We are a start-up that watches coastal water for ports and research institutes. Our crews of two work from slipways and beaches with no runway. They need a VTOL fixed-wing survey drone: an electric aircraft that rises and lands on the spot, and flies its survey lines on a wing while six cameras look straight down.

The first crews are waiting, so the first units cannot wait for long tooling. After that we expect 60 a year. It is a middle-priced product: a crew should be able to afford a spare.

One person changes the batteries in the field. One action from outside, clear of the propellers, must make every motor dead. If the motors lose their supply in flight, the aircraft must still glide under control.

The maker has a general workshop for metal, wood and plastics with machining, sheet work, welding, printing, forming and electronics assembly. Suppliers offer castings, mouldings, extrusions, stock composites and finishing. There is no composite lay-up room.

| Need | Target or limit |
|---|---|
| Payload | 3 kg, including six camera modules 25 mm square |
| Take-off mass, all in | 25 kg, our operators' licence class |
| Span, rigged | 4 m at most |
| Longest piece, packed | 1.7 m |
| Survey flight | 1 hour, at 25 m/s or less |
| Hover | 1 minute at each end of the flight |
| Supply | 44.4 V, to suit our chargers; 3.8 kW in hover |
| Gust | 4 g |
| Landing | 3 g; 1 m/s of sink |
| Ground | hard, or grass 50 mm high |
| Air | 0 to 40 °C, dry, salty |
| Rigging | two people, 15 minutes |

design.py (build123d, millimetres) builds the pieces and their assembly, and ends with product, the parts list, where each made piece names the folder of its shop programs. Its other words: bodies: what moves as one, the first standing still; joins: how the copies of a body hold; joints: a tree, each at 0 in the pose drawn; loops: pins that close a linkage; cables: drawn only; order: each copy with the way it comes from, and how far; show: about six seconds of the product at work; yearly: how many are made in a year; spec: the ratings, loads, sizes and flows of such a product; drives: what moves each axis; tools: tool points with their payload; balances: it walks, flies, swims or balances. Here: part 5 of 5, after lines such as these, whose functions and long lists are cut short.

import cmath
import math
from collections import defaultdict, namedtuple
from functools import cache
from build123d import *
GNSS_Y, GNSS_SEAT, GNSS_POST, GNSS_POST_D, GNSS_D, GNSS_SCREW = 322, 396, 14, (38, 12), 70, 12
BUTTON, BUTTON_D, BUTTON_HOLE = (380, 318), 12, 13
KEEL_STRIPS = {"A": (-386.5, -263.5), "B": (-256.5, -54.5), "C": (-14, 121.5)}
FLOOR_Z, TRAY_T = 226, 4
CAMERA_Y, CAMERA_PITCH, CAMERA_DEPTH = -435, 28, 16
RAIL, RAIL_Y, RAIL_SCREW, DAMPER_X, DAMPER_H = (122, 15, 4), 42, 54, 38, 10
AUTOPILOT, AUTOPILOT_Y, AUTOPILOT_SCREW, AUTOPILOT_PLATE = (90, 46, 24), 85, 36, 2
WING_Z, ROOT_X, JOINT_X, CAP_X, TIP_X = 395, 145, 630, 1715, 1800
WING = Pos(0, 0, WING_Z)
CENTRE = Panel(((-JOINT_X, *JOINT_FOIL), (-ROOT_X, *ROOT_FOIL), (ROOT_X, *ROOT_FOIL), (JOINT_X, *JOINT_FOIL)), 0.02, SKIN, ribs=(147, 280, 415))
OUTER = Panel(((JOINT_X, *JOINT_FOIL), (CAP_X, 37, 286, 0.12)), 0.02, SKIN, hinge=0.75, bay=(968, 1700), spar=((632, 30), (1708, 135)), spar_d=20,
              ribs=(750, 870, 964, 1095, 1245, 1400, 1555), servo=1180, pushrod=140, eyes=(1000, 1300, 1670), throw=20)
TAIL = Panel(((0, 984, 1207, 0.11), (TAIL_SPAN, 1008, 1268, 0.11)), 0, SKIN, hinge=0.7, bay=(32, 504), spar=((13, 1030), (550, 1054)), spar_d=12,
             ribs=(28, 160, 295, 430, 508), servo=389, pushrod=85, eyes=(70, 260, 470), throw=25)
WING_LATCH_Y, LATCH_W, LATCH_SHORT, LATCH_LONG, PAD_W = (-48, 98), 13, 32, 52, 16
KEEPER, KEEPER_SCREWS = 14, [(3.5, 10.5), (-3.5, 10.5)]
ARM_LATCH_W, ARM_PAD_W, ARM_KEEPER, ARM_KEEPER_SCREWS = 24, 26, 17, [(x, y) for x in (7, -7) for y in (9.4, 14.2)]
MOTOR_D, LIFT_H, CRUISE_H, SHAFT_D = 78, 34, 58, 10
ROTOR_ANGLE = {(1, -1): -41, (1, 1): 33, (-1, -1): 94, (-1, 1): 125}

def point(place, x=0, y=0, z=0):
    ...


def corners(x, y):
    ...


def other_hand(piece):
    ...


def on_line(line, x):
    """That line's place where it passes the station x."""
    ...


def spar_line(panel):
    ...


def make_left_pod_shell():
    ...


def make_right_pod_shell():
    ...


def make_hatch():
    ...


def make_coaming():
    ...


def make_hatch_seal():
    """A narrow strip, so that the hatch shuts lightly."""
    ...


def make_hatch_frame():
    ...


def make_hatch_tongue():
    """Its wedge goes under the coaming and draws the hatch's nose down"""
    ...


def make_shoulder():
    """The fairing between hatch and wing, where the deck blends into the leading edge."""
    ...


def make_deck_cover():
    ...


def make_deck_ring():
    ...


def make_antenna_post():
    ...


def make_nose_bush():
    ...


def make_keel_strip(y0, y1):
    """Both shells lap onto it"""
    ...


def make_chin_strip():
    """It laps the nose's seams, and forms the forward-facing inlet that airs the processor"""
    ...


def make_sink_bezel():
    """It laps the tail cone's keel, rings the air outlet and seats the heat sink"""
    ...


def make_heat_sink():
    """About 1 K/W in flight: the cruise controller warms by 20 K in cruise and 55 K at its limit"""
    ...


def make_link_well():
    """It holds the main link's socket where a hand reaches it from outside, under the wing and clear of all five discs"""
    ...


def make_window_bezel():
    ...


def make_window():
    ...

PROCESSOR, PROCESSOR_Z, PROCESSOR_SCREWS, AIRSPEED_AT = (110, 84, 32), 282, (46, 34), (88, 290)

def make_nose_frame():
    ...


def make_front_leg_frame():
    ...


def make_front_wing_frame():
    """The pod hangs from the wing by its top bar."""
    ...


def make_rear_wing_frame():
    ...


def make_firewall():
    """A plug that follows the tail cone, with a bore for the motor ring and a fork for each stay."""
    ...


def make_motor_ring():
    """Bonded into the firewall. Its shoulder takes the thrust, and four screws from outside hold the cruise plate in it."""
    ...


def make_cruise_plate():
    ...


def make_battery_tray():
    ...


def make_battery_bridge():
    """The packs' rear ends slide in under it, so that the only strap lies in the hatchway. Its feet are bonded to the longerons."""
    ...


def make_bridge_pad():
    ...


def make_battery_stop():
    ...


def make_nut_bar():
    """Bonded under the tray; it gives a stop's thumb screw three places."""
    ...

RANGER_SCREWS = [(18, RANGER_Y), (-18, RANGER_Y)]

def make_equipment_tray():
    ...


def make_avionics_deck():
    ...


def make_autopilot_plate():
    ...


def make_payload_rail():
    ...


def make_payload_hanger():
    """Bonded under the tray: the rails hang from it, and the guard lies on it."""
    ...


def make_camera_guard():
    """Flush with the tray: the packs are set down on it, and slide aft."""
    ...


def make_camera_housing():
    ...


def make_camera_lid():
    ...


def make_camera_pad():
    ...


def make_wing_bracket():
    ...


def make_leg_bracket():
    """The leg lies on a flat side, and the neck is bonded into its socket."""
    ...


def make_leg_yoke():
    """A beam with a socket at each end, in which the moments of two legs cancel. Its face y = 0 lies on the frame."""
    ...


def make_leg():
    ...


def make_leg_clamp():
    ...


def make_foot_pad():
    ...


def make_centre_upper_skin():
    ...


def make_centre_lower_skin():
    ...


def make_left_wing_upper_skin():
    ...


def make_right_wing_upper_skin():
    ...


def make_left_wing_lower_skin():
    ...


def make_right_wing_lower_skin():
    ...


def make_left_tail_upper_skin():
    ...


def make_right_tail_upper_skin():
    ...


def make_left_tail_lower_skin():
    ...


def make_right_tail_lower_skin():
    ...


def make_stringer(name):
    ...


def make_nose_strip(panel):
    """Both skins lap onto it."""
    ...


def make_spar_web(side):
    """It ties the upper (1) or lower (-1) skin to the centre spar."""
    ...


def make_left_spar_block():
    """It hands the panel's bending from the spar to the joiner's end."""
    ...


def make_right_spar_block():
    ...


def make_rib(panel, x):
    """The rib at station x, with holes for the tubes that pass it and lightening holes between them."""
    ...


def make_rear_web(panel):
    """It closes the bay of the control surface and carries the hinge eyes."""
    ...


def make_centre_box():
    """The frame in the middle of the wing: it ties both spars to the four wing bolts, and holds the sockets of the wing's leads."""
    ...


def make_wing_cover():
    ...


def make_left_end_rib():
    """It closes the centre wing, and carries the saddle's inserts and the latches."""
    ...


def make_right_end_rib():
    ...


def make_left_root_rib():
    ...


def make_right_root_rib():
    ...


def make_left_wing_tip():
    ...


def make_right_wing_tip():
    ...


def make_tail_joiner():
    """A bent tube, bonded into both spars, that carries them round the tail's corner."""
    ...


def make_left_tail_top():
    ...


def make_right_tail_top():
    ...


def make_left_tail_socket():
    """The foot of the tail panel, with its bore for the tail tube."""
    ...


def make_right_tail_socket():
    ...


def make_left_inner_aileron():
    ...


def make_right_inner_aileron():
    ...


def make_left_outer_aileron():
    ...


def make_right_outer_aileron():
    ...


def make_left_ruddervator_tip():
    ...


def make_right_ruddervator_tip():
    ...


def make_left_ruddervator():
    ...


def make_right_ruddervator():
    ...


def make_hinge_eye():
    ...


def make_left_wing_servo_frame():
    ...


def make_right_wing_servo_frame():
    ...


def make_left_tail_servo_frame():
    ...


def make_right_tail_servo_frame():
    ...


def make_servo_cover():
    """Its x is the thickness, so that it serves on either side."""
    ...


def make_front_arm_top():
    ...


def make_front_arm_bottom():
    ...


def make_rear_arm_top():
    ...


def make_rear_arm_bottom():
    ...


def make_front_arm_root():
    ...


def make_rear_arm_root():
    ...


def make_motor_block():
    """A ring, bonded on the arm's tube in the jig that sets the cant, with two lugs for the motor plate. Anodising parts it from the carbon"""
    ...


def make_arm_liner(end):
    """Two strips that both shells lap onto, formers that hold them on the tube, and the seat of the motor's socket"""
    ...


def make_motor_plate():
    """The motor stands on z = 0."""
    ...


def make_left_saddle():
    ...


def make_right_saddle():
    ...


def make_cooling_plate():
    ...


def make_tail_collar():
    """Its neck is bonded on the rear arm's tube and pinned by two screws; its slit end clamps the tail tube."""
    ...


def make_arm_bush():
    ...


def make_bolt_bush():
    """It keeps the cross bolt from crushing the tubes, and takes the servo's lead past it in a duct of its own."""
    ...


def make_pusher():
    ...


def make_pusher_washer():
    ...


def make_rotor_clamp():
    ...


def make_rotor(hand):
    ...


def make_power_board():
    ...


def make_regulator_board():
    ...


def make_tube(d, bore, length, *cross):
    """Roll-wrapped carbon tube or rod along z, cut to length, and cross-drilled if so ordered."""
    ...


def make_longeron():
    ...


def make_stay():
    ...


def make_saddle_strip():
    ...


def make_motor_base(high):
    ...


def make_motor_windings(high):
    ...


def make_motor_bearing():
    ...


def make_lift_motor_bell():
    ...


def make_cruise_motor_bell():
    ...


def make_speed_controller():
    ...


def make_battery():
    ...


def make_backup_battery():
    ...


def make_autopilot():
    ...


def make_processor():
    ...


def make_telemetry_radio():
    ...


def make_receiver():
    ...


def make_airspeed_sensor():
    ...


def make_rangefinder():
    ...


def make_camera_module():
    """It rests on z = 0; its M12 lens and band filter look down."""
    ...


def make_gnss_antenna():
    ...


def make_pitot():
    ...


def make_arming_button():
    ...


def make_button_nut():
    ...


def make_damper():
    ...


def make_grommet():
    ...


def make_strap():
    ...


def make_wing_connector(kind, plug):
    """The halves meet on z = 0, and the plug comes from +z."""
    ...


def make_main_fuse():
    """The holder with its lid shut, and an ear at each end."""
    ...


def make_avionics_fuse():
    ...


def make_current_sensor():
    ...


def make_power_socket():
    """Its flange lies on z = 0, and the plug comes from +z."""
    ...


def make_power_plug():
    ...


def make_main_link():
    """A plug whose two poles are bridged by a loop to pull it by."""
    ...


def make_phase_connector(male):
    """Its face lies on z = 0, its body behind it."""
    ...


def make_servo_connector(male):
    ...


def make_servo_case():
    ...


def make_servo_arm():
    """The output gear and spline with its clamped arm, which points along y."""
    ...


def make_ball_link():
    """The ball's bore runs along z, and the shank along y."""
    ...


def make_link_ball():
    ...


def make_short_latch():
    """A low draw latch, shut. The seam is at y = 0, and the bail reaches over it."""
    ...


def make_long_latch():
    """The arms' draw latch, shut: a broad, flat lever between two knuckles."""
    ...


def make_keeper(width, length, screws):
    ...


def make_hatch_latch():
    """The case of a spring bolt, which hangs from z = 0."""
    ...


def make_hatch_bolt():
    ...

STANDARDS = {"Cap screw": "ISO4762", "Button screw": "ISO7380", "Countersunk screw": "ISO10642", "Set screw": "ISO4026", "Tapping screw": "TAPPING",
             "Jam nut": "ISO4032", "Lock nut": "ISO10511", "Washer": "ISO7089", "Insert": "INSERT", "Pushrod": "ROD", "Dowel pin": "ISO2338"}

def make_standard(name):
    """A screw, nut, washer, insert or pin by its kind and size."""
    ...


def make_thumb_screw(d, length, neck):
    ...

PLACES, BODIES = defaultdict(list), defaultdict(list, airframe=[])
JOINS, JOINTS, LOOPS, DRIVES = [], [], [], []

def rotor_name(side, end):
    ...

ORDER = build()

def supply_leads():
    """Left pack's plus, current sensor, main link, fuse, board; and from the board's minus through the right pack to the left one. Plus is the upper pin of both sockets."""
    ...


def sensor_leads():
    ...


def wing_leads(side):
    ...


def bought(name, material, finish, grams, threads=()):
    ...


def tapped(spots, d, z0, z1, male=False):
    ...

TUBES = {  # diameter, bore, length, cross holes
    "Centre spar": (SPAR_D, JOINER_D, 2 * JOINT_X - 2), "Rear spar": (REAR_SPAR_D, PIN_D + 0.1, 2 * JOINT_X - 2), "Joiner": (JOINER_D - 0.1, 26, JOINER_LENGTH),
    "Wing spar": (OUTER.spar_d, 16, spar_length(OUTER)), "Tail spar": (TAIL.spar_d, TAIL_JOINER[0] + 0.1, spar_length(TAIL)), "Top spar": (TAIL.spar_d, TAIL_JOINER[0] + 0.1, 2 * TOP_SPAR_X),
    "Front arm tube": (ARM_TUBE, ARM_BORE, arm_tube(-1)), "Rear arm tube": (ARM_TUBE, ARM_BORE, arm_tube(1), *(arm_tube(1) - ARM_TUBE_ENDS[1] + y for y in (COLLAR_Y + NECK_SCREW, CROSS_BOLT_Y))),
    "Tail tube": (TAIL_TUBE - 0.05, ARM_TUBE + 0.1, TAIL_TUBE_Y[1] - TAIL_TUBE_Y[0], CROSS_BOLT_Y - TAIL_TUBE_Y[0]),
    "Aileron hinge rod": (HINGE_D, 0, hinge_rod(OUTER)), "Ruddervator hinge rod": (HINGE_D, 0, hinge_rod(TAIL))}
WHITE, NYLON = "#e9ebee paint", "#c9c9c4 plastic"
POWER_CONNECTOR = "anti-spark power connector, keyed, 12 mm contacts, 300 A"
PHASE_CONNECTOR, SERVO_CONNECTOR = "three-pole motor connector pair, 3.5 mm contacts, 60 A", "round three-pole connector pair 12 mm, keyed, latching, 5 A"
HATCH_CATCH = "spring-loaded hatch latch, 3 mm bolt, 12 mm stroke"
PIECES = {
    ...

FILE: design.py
    "Backup battery": bought("lithium-polymer battery pack 6S 22.2 V 0.45 Ah 45 C, with plug-in lead and hook-and-loop pads", "lithium cells", "#27407a plastic", 90),
    "Strap": {**bought("hook-and-loop battery strap, 25 mm", "fabric", "black fabric", 20), "flexible": True},
    "Power socket": bought(POWER_CONNECTOR, "PA6", "black plastic", 34),
    "Power plug": bought(POWER_CONNECTOR, "PA6", "black plastic", 36),
    "Main link": bought(POWER_CONNECTOR, "PA6", "red plastic", 48),
    "Main fuse": bought("bolt-down fuse 58 V 300 A in its holder with lid", "PA6", "black plastic", 65),
    "Avionics fuse": bought("blade fuse 58 V 10 A in its holder with lid", "PA6", "black plastic", 8),
    "Current sensor": bought("in-line Hall current sensor 60 V 400 A, 5 V", "PA6", "black plastic", 25),
    **{f"Lift {half}": bought("XT60 connector pair, 60 A", "PA6", "yellow plastic", 4) for half in ("plug", "socket")},
    **{f"Signal {half}": bought("twelve-pole connector pair, 3 mm pitch, latching, 5 A", "PA6", "black plastic", 3) for half in ("plug", "socket")},
    **{f"Phase {half}": bought(PHASE_CONNECTOR, "PA6", "yellow plastic", 4) for half in ("plug", "socket")},
    **{f"Servo {half}": bought(SERVO_CONNECTOR, "PA6", "black plastic", 3) for half in ("plug", "socket")},
    "Autopilot": bought("autopilot with three inertial sensors, barometer, two supply inputs and a servo rail with a resettable fuse at each output, 5 V 3 W", "ABS", "#d8641e plastic", 95, tapped([(AUTOPILOT_SCREW, 0), (-AUTOPILOT_SCREW, 0)], 3, 0, 6)),
    "Processor": bought("embedded image computer with fan, 18 to 60 V, 25 W", "aluminium", "grey anodised", 360, tapped(corners(*PROCESSOR_SCREWS), 4, 0, 8)),
    "Camera module": bought("monochrome USB camera module with M12 lens and band filter, 5 V 1 W", "aluminium", "black anodised", 22),
    "Telemetry radio": bought("telemetry radio 868 MHz with antenna, 5 V 2 W", "ABS", "black plastic", 35),
    "Receiver": bought("radio control receiver 2.4 GHz, 5 V", "ABS", "black plastic", 10),
    "Airspeed sensor": bought("differential pressure airspeed sensor, 5 V", "ABS", "black plastic", 10),
    "Rangefinder": bought("lidar rangefinder 12 m, 5 V", "ABS", "black plastic", 12, tapped([(x, 0) for x, _ in RANGER_SCREWS], 3, 0, 6)),
    "GNSS antenna": bought("GNSS receiver with antenna and compass, 70 mm, 5 V", "ASA", "#6d7482 plastic", 50, tapped([(GNSS_SCREW, 0), (-GNSS_SCREW, 0)], 3, 0, 7)),
    "Pitot": bought("pitot-static tube 8 x 120", "aluminium", "aluminium", 12),
    "Arming button": bought("sealed push button 12 mm, with nut", "aluminium", "black anodised", 6, tapped([(0, 0)], BUTTON_D, 0, -16, True)),
    "Button nut": bought("sealed push button 12 mm, with nut", "aluminium", "aluminium", 1, tapped([(0, 0)], BUTTON_D, 0, 2.5)),
    "Damper": bought("silicone gel mount 10 x 10 M3, 1.2 N/mm, stud and tapped hole", "silicone", "black rubber", 2, tapped([(0, 0)], 3, 0, -8, True) + tapped([(0, 0)], 3, DAMPER_H, DAMPER_H - 4.6)),
    "Grommet": bought("sleeve grommet for a 14 hole, bore 11", "rubber", "black rubber", 1),
    "Short latch": bought("low draw latch 39 x 13, stainless, 200 N", "stainless steel 304", "stainless steel", 6),
    "Long latch": bought("low draw latch 59 x 24, stainless, white, 400 N", "stainless steel 304", WHITE, 14),
    "Arm keeper": bought("keeper for broad draw latch, stainless, white", "stainless steel 304", WHITE, 4),
    "Keeper": bought("keeper for low draw latch, stainless", "stainless steel 304", "stainless steel", 2),
    "Hatch latch": bought(HATCH_CATCH, "PA6", "white plastic", 6),
    "Hatch bolt": bought(HATCH_CATCH, "stainless steel 304", "stainless steel", 4),
    "Deck screw": bought("knurled thumb screw M3x16, white polyamide head", "PA6", "white plastic", 2, tapped([(0, 0)], 3, 0, -16, True)),
    "Stop screw": bought("knurled thumb screw DIN 464 M4x12, with locking patch", "stainless steel 304", "stainless steel", 8, tapped([(0, 0)], 4, 0, -12, True)),
    **{name: {"bought": f"{STANDARDS[name.rpartition(' ')[0]]} {name.split()[-1]}"} for name in PLACES if name.rpartition(" ")[0] in STANDARDS},
}

if __name__ == "__main__":
    def copies(piece, shape):
        return [place * shape for place in PLACES[piece]]

    assembly = Compound(children=[
        *copies("Hatch", make_hatch()),  # Hatch
        *copies("Centre upper skin", make_centre_upper_skin()),  # Centre upper skin
        *copies("Centre lower skin", make_centre_lower_skin()),  # Centre lower skin
        *copies("Front arm top", make_front_arm_top()),  # Front arm top
        *copies("Front arm bottom", make_front_arm_bottom()),  # Front arm bottom
        *copies("Rear arm top", make_rear_arm_top()),  # Rear arm top
        *copies("Rear arm bottom", make_rear_arm_bottom()),  # Rear arm bottom
        *copies("Servo cover", make_servo_cover()),  # Servo cover
        *copies("Left pod shell", make_left_pod_shell()),  # Left pod shell
        *copies("Right pod shell", make_right_pod_shell()),  # Right pod shell
        *copies("Left wing upper skin", make_left_wing_upper_skin()),  # Left wing upper skin
        *copies("Right wing upper skin", make_right_wing_upper_skin()),  # Right wing upper skin
        *copies("Left wing lower skin", make_left_wing_lower_skin()),  # Left wing lower skin
        *copies("Right wing lower skin", make_right_wing_lower_skin()),  # Right wing lower skin
        *copies("Left tail upper skin", make_left_tail_upper_skin()),  # Left tail upper skin
        *copies("Right tail upper skin", make_right_tail_upper_skin()),  # Right tail upper skin
        *copies("Left tail lower skin", make_left_tail_lower_skin()),  # Left tail lower skin
        *copies("Right tail lower skin", make_right_tail_lower_skin()),  # Right tail lower skin
        *copies("Shoulder", make_shoulder()),  # Shoulder
        *copies("Deck cover", make_deck_cover()),  # Deck cover
        *copies("Wing cover", make_wing_cover()),  # Wing cover
        *copies("Left tail top", make_left_tail_top()),  # Left tail top
        *copies("Right tail top", make_right_tail_top()),  # Right tail top
        *copies("Sink bezel", make_sink_bezel()),  # Sink bezel
        *copies("Link well", make_link_well()),  # Link well
        *copies("Chin strip", make_chin_strip()),  # Chin strip
        *copies("Keel strip A", make_keel_strip(*KEEL_STRIPS["A"])),  # Keel strip A
        *copies("Keel strip B", make_keel_strip(*KEEL_STRIPS["B"])),  # Keel strip B
        *copies("Keel strip C", make_keel_strip(*KEEL_STRIPS["C"])),  # Keel strip C
        *copies("Window bezel", make_window_bezel()),  # Window bezel
        *copies("Centre box", make_centre_box()),  # Centre box
        *copies("Front arm root", make_front_arm_root()),  # Front arm root
        *copies("Rear arm root", make_rear_arm_root()),  # Rear arm root
        *copies("Left wing tip", make_left_wing_tip()),  # Left wing tip
        *copies("Right wing tip", make_right_wing_tip()),  # Right wing tip
        *copies("Left tail socket", make_left_tail_socket()),  # Left tail socket
        *copies("Right tail socket", make_right_tail_socket()),  # Right tail socket
        *copies("Left saddle", make_left_saddle()),  # Left saddle
        *copies("Right saddle", make_right_saddle()),  # Right saddle
        *copies("Left inner aileron", make_left_inner_aileron()),  # Left inner aileron
        *copies("Right inner aileron", make_right_inner_aileron()),  # Right inner aileron
        *copies("Left outer aileron", make_left_outer_aileron()),  # Left outer aileron
        *copies("Right outer aileron", make_right_outer_aileron()),  # Right outer aileron
        *copies("Left ruddervator", make_left_ruddervator()),  # Left ruddervator
        *copies("Right ruddervator", make_right_ruddervator()),  # Right ruddervator
        *copies("Left ruddervator tip", make_left_ruddervator_tip()),  # Left ruddervator tip
        *copies("Right ruddervator tip", make_right_ruddervator_tip()),  # Right ruddervator tip
        *copies("Left end rib", make_left_end_rib()),  # Left end rib
        *copies("Right end rib", make_right_end_rib()),  # Right end rib
        *copies("Left root rib", make_left_root_rib()),  # Left root rib
        *copies("Right root rib", make_right_root_rib()),  # Right root rib
        *copies("Hatch tongue", make_hatch_tongue()),  # Hatch tongue
        *copies("Deck ring", make_deck_ring()),  # Deck ring
        *copies("Leg yoke", make_leg_yoke()),  # Leg yoke
        *copies("Equipment tray", make_equipment_tray()),  # Equipment tray
        *copies("Camera housing", make_camera_housing()),  # Camera housing
        *copies("Camera lid", make_camera_lid()),  # Camera lid
        *copies("Motor block", make_motor_block()),  # Motor block
        *copies("Hinge eye", make_hinge_eye()),  # Hinge eye
        *copies("Arm bush", make_arm_bush()),  # Arm bush
        *copies("Bolt bush", make_bolt_bush()),  # Bolt bush
        *copies("Battery bridge", make_battery_bridge()),  # Battery bridge
        *copies("Payload hanger", make_payload_hanger()),  # Payload hanger
        *copies("Front arm liner", make_arm_liner(-1)),  # Front arm liner
        *copies("Rear arm liner", make_arm_liner(1)),  # Rear arm liner
        *copies("Left spar block", make_left_spar_block()),  # Left spar block
        *copies("Right spar block", make_right_spar_block()),  # Right spar block
        *copies("Left wing servo frame", make_left_wing_servo_frame()),  # Left wing servo frame
        *copies("Right wing servo frame", make_right_wing_servo_frame()),  # Right wing servo frame
        *copies("Left tail servo frame", make_left_tail_servo_frame()),  # Left tail servo frame
        *copies("Right tail servo frame", make_right_tail_servo_frame()),  # Right tail servo frame
        *copies("Nose frame", make_nose_frame()),  # Nose frame
        *copies("Front leg frame", make_front_leg_frame()),  # Front leg frame
        *copies("Front wing frame", make_front_wing_frame()),  # Front wing frame
        *copies("Rear wing frame", make_rear_wing_frame()),  # Rear wing frame
        *copies("Firewall", make_firewall()),  # Firewall
        *copies("Coaming", make_coaming()),  # Coaming
        *copies("Hatch frame", make_hatch_frame()),  # Hatch frame
        *copies("Battery tray", make_battery_tray()),  # Battery tray
        *copies("Avionics deck", make_avionics_deck()),  # Avionics deck
        *copies("Wing web", make_rear_web(OUTER)),  # Wing web
        *copies("Tail web", make_rear_web(TAIL)),  # Tail web
        *copies("Centre rib A", make_rib(CENTRE, CENTRE.ribs[0])),  # Centre rib A
        *copies("Centre rib B", make_rib(CENTRE, CENTRE.ribs[1])),  # Centre rib B
        *copies("Centre rib C", make_rib(CENTRE, CENTRE.ribs[2])),  # Centre rib C
        *copies("Wing rib A", make_rib(OUTER, OUTER.ribs[0])),  # Wing rib A
        *copies("Wing rib B", make_rib(OUTER, OUTER.ribs[1])),  # Wing rib B
        *copies("Wing rib C", make_rib(OUTER, OUTER.ribs[2])),  # Wing rib C
        *copies("Wing rib D", make_rib(OUTER, OUTER.ribs[3])),  # Wing rib D
        *copies("Wing rib E", make_rib(OUTER, OUTER.ribs[4])),  # Wing rib E
        *copies("Wing rib F", make_rib(OUTER, OUTER.ribs[5])),  # Wing rib F
        *copies("Wing rib G", make_rib(OUTER, OUTER.ribs[6])),  # Wing rib G
        *copies("Tail rib A", make_rib(TAIL, TAIL.ribs[0])),  # Tail rib A
        *copies("Tail rib B", make_rib(TAIL, TAIL.ribs[1])),  # Tail rib B
        *copies("Tail rib C", make_rib(TAIL, TAIL.ribs[2])),  # Tail rib C
        *copies("Tail rib D", make_rib(TAIL, TAIL.ribs[3])),  # Tail rib D
        *copies("Tail rib E", make_rib(TAIL, TAIL.ribs[4])),  # Tail rib E
        *copies("Upper spar web", make_spar_web(1)),  # Upper spar web
        *copies("Lower spar web", make_spar_web(-1)),  # Lower spar web
        *copies("Camera guard", make_camera_guard()),  # Camera guard
        *copies("Centre stringer", make_stringer("Centre stringer")),  # Centre stringer
        *copies("Wing stringer", make_stringer("Wing stringer")),  # Wing stringer
        *copies("Root stringer", make_stringer("Root stringer")),  # Root stringer
        *copies("Tail stringer", make_stringer("Tail stringer")),  # Tail stringer
        *copies("Left centre nose strip", make_nose_strip(CENTRE)),  # Left centre nose strip
        *copies("Right centre nose strip", other_hand(make_nose_strip(CENTRE))),  # Right centre nose strip
        *copies("Left wing nose strip", make_nose_strip(OUTER)),  # Left wing nose strip
        *copies("Right wing nose strip", other_hand(make_nose_strip(OUTER))),  # Right wing nose strip
        *copies("Tail nose strip", make_nose_strip(TAIL)),  # Tail nose strip
        *copies("Tail joiner", make_tail_joiner()),  # Tail joiner
        *copies("Heat sink", make_heat_sink()),  # Heat sink
        *copies("Motor ring", make_motor_ring()),  # Motor ring
        *copies("Cruise plate", make_cruise_plate()),  # Cruise plate
        *copies("Wing bracket", make_wing_bracket()),  # Wing bracket
        *copies("Leg bracket", make_leg_bracket()),  # Leg bracket
        *copies("Leg clamp", make_leg_clamp()),  # Leg clamp
        *copies("Battery stop", make_battery_stop()),  # Battery stop
        *copies("Nut bar", make_nut_bar()),  # Nut bar
        *copies("Payload rail", make_payload_rail()),  # Payload rail
        *copies("Cooling plate", make_cooling_plate()),  # Cooling plate
        *copies("Autopilot plate", make_autopilot_plate()),  # Autopilot plate
        *copies("Motor plate", make_motor_plate()),  # Motor plate
        *copies("Rotor clamp", make_rotor_clamp()),  # Rotor clamp
        *copies("Pusher washer", make_pusher_washer()),  # Pusher washer
        *copies("Tail collar", make_tail_collar()),  # Tail collar
        *copies("Antenna post", make_antenna_post()),  # Antenna post
        *copies("Leg", make_leg()),  # Leg
        *copies("Nose bush", make_nose_bush()),  # Nose bush
        *copies("Pusher", make_pusher()),  # Pusher
        *copies("Window", make_window()),  # Window
        *copies("Hatch seal", make_hatch_seal()),  # Hatch seal
        *copies("Camera pad", make_camera_pad()),  # Camera pad

        *copies("Bridge pad", make_bridge_pad()),  # Bridge pad
        *copies("Foot pad", make_foot_pad()),  # Foot pad
        *copies("Power board", make_power_board()),  # Power board
        *copies("Regulator board", make_regulator_board()),  # Regulator board
        *copies("Centre spar", make_tube(*TUBES["Centre spar"])),  # Centre spar
        *copies("Rear spar", make_tube(*TUBES["Rear spar"])),  # Rear spar
        *copies("Joiner", make_tube(*TUBES["Joiner"])),  # Joiner
        *copies("Wing spar", make_tube(*TUBES["Wing spar"])),  # Wing spar
        *copies("Tail spar", make_tube(*TUBES["Tail spar"])),  # Tail spar
        *copies("Front arm tube", make_tube(*TUBES["Front arm tube"])),  # Front arm tube
        *copies("Rear arm tube", make_tube(*TUBES["Rear arm tube"])),  # Rear arm tube
        *copies("Tail tube", make_tube(*TUBES["Tail tube"])),  # Tail tube
        *copies("Aileron hinge rod", make_tube(*TUBES["Aileron hinge rod"])),  # Aileron hinge rod
        *copies("Ruddervator hinge rod", make_tube(*TUBES["Ruddervator hinge rod"])),  # Ruddervator hinge rod
        *copies("Top spar", make_tube(*TUBES["Top spar"])),  # Top spar
        *copies("Longeron", make_longeron()),  # Longeron
        *copies("Stay", make_stay()),  # Stay
        *copies("Saddle strip", make_saddle_strip()),  # Saddle strip
        *copies("Lift motor base", make_motor_base(LIFT_H)),  # Lift motor base
        *copies("Lift motor windings", make_motor_windings(LIFT_H)),  # Lift motor windings
        *copies("Lift motor bearing", make_motor_bearing()),  # Lift motor bearing
        *copies("Lift motor bell", make_lift_motor_bell()),  # Lift motor bell
        *copies("Cruise motor base", make_motor_base(CRUISE_H)),  # Cruise motor base
        *copies("Cruise motor windings", make_motor_windings(CRUISE_H)),  # Cruise motor windings
        *copies("Cruise motor bearing", make_motor_bearing()),  # Cruise motor bearing
        *copies("Cruise motor bell", make_cruise_motor_bell()),  # Cruise motor bell
        *copies("Clockwise rotor", make_rotor(-1)),  # Clockwise rotor
        *copies("Anticlockwise rotor", make_rotor(1)),  # Anticlockwise rotor
        *copies("Speed controller", make_speed_controller()),  # Speed controller
        *copies("Servo case", make_servo_case()),  # Servo case
        *copies("Servo arm", make_servo_arm()),  # Servo arm
        *copies("Ball link", make_ball_link()),  # Ball link
        *copies("Link ball", make_link_ball()),  # Link ball
        *copies("Backup battery", make_backup_battery()),  # Backup battery
        *copies("Battery", make_battery()),  # Battery
        *copies("Strap", make_strap()),  # Strap
        *copies("Power socket", make_power_socket()),  # Power socket
        *copies("Power plug", make_power_plug()),  # Power plug
        *copies("Main link", make_main_link()),  # Main link
        *copies("Main fuse", make_main_fuse()),  # Main fuse
        *copies("Avionics fuse", make_avionics_fuse()),  # Avionics fuse
        *copies("Current sensor", make_current_sensor()),  # Current sensor
        *copies("Lift plug", make_wing_connector("Lift", True)),  # Lift plug
        *copies("Lift socket", make_wing_connector("Lift", False)),  # Lift socket
        *copies("Signal plug", make_wing_connector("Signal", True)),  # Signal plug
        *copies("Signal socket", make_wing_connector("Signal", False)),  # Signal socket
        *copies("Phase plug", make_phase_connector(True)),  # Phase plug
        *copies("Phase socket", make_phase_connector(False)),  # Phase socket
        *copies("Servo plug", make_servo_connector(True)),  # Servo plug
        *copies("Servo socket", make_servo_connector(False)),  # Servo socket
        *copies("Autopilot", make_autopilot()),  # Autopilot
        *copies("Processor", make_processor()),  # Processor
        *copies("Camera module", make_camera_module()),  # Camera module
        *copies("Telemetry radio", make_telemetry_radio()),  # Telemetry radio
        *copies("Receiver", make_receiver()),  # Receiver
        *copies("Airspeed sensor", make_airspeed_sensor()),  # Airspeed sensor
        *copies("Rangefinder", make_rangefinder()),  # Rangefinder
        *copies("GNSS antenna", make_gnss_antenna()),  # GNSS antenna
        *copies("Pitot", make_pitot()),  # Pitot
        *copies("Arming button", make_arming_button()),  # Arming button
        *copies("Button nut", make_button_nut()),  # Button nut
        *copies("Damper", make_damper()),  # Damper
        *copies("Grommet", make_grommet()),  # Grommet
        *copies("Short latch", make_short_latch()),  # Short latch
        *copies("Long latch", make_long_latch()),  # Long latch
        *copies("Keeper", make_keeper(LATCH_W, KEEPER, KEEPER_SCREWS)),  # Keeper
        *copies("Arm keeper", make_keeper(ARM_LATCH_W - 2, ARM_KEEPER, ARM_KEEPER_SCREWS)),  # Arm keeper
        *copies("Hatch latch", make_hatch_latch()),  # Hatch latch
        *copies("Hatch bolt", make_hatch_bolt()),  # Hatch bolt
        *copies("Deck screw", make_thumb_screw(3, 16, 1.5)),  # Deck screw
        *copies("Stop screw", make_thumb_screw(4, 12, 5.5)),  # Stop screw
        *copies("Insert M4x8", make_standard("Insert M4x8")),  # Insert M4x8
        *copies("Washer M4", make_standard("Washer M4")),  # Washer M4
        *copies("Cap screw M4x16", make_standard("Cap screw M4x16")),  # Cap screw M4x16
        *copies("Button screw M3x6", make_standard("Button screw M3x6")),  # Button screw M3x6
        *copies("Tapping screw 2.9x9.5", make_standard("Tapping screw 2.9x9.5")),  # Tapping screw 2.9x9.5
        *copies("Lock nut M3", make_standard("Lock nut M3")),  # Lock nut M3
        *copies("Cap screw M4x12", make_standard("Cap screw M4x12")),  # Cap screw M4x12
        *copies("Button screw M4x12", make_standard("Button screw M4x12")),  # Button screw M4x12
        *copies("Button screw M4x16", make_standard("Button screw M4x16")),  # Button screw M4x16
        *copies("Lock nut M4", make_standard("Lock nut M4")),  # Lock nut M4
        *copies("Button screw M3x8", make_standard("Button screw M3x8")),  # Button screw M3x8
        *copies("Set screw M3x6", make_standard("Set screw M3x6")),  # Set screw M3x6
        *copies("Countersunk screw M4x10", make_standard("Countersunk screw M4x10")),  # Countersunk screw M4x10
        *copies("Countersunk screw M4x14", make_standard("Countersunk screw M4x14")),  # Countersunk screw M4x14
        *copies("Cap screw M3x10", make_standard("Cap screw M3x10")),  # Cap screw M3x10
        *copies("Insert M3x4", make_standard("Insert M3x4")),  # Insert M3x4
        *copies("Cap screw M3x25", make_standard("Cap screw M3x25")),  # Cap screw M3x25
        *copies("Countersunk screw M3x8", make_standard("Countersunk screw M3x8")),  # Countersunk screw M3x8
        *copies("Button screw M5x20", make_standard("Button screw M5x20")),  # Button screw M5x20
        *copies("Insert M5x8", make_standard("Insert M5x8")),  # Insert M5x8
        *copies("Washer M6", make_standard("Washer M6")),  # Washer M6
        *copies("Cap screw M6x25", make_standard("Cap screw M6x25")),  # Cap screw M6x25
        *copies("Tapping screw 2.2x6.5", make_standard("Tapping screw 2.2x6.5")),  # Tapping screw 2.2x6.5
        *copies("Washer M5", make_standard("Washer M5")),  # Washer M5
        *copies("Cap screw M5x18", make_standard("Cap screw M5x18")),  # Cap screw M5x18
        *copies("Dowel pin 5x20", make_standard("Dowel pin 5x20")),  # Dowel pin 5x20
        *copies("Dowel pin 8x50", make_standard("Dowel pin 8x50")),  # Dowel pin 8x50
        *copies("Pushrod M3x120", make_standard("Pushrod M3x120")),  # Pushrod M3x120
        *copies("Jam nut M3", make_standard("Jam nut M3")),  # Jam nut M3
        *copies("Button screw M3x10", make_standard("Button screw M3x10")),  # Button screw M3x10
        *copies("Button screw M3x16", make_standard("Button screw M3x16")),  # Button screw M3x16
        *copies("Pushrod M3x65", make_standard("Pushrod M3x65")),  # Pushrod M3x65
        *copies("Cap screw M3x12", make_standard("Cap screw M3x12")),  # Cap screw M3x12
        *copies("Button screw M4x6", make_standard("Button screw M4x6")),  # Button screw M4x6
        *copies("Button screw M4x35", make_standard("Button screw M4x35")),  # Button screw M4x35
        *copies("Lock nut M10", make_standard("Lock nut M10")),  # Lock nut M10
    ])

# Supply rails
#   44.4 V, drives: two like 6S 36 Ah packs (360 A) in series, by 300 A plugs, a Hall sensor, the main link, a 300 A fuse and 6 AWG to the power board.
#     92 A in hover, 155 A in transition, and 271 A for seconds with all five controllers at their limits.
#     Pulling the main link, outside on the right flank, cuts every drive; the arming button and the pilot's stop command hold all five controllers off.
#   44.4 V, avionics, 3 A: tapped ahead of link and main fuse, by a 10 A fuse. If the drives' path opens, the aircraft still glides under control.
#   22.2 V, backup, 0.45 Ah: feeds both regulator boards, which run from 18 V up, if a main pack opens.
#     A diode at each input of these boards keeps the backup off the power board, and so off every drive.
#   8 V, 2 x 3 A and 2 x 5 A for moments (servos) and 5 V, 2 x 3 A (avionics): two regulator boards, fused on the power board, joined by diodes at the autopilot.
# Drives and inputs
#   Four lift motors, limited to 52 A: 80 A controllers in the saddles; a 10 AWG pair and a signal lead each, by plugs under the wing cover; three phases, by plugs at arm and motor.
#   Cruise motor, 55 A at full throttle and limited to 63 A: an 80 A controller on the belly's heat sink; a 10 AWG pair, a signal lead, three phases through the cruise plate.
#   Four servos, 2.5 A stalled: a fused output each on the autopilot's servo rail; by plugs at the wing joints, and at both ends of the rear arms' tubes.
#   GNSS with compass, airspeed sensor, rangefinder, current sensor, voltage sense, arming button, radio, receiver, processor: a lead each to the autopilot.
#   Processor with its fan, 25 W: its own fused outlet on the power board; six camera leads. No motor has a brake or an encoder.
# At each field joint one half of the connector hangs on 150 mm of spare lead, and is mated by hand before the joint is closed.
product = {
    "name": "VTOL fixed-wing survey drone",
    "yearly": 60,
    "pieces": PIECES,
    "bodies": BODIES,
    # Screws in metal threads that have no lock nut take thread locker, and thumb screws a nylon patch: not listed
    "joins": JOINS,
    "joints": JOINTS,
    "loops": LOOPS,
    "drives": DRIVES,  # a lift motor bears its peak for three minutes; the minute of hover asks 2.0 N m, and 2.3 of the front pair with all the payload
    "tools": [{"on": "Camera housing-1", "at": [0, CAMERA_Y, FLOOR_Z], "payload_kg": 3}],
    "balances": True,
    "cables": [*supply_leads(), *sensor_leads(), *wing_leads(1), *wing_leads(-1)],
    "order": ORDER,
    "show": [
        {"move": {"left aileron": 20, "right aileron": 20, "left ruddervator": 25, "right ruddervator": -25}, "seconds": 0.7},
        {"move": {"left aileron": -20, "right aileron": -20, "left ruddervator": -25, "right ruddervator": 25}, "seconds": 0.9},
        {"move": {"left aileron": 0, "right aileron": 0, "left ruddervator": 0, "right ruddervator": 0}, "seconds": 0.5},
        {"move": {rotor_name(side, end): side * end * 1080 for side, end in ROTOR_ANGLE}, "seconds": 1.5, "steady": True},
        {"move": {"pusher": -1080, **{rotor_name(side, end): side * end * 2160 + 90 - angle for (side, end), angle in ROTOR_ANGLE.items()}}, "seconds": 1.5, "steady": True},
        {"move": {"pusher": -2520, "left aileron": 10, "right aileron": 10, "left ruddervator": 12, "right ruddervator": 12}, "seconds": 1.5, "steady": True},
    ],
    "spec": {"grams": 25000, "size": [2 * TIP_X, None, None], "volts": 44.4, "watts": 3800,
             "loads": [{"on": "Motor plate-1", "newtons": 110, "way": [0, 0, 1]},  # a rotor's full thrust: all four lift 1.7 times the weight as drawn, and 1.45 level with all the payload
                       {"on": "Wing spar-1", "newtons": 280, "way": [0, 0, 1], "at": list(point(WING * on_line(spar_line(OUTER), OUTER.ribs[3])))},  # an outer panel's lift at 4 g
                       {"on": "Centre box-1", "newtons": 750, "way": [0, 0, -1]}]},  # a landing at 3 g, with the whole weight put on the wing's middle
}
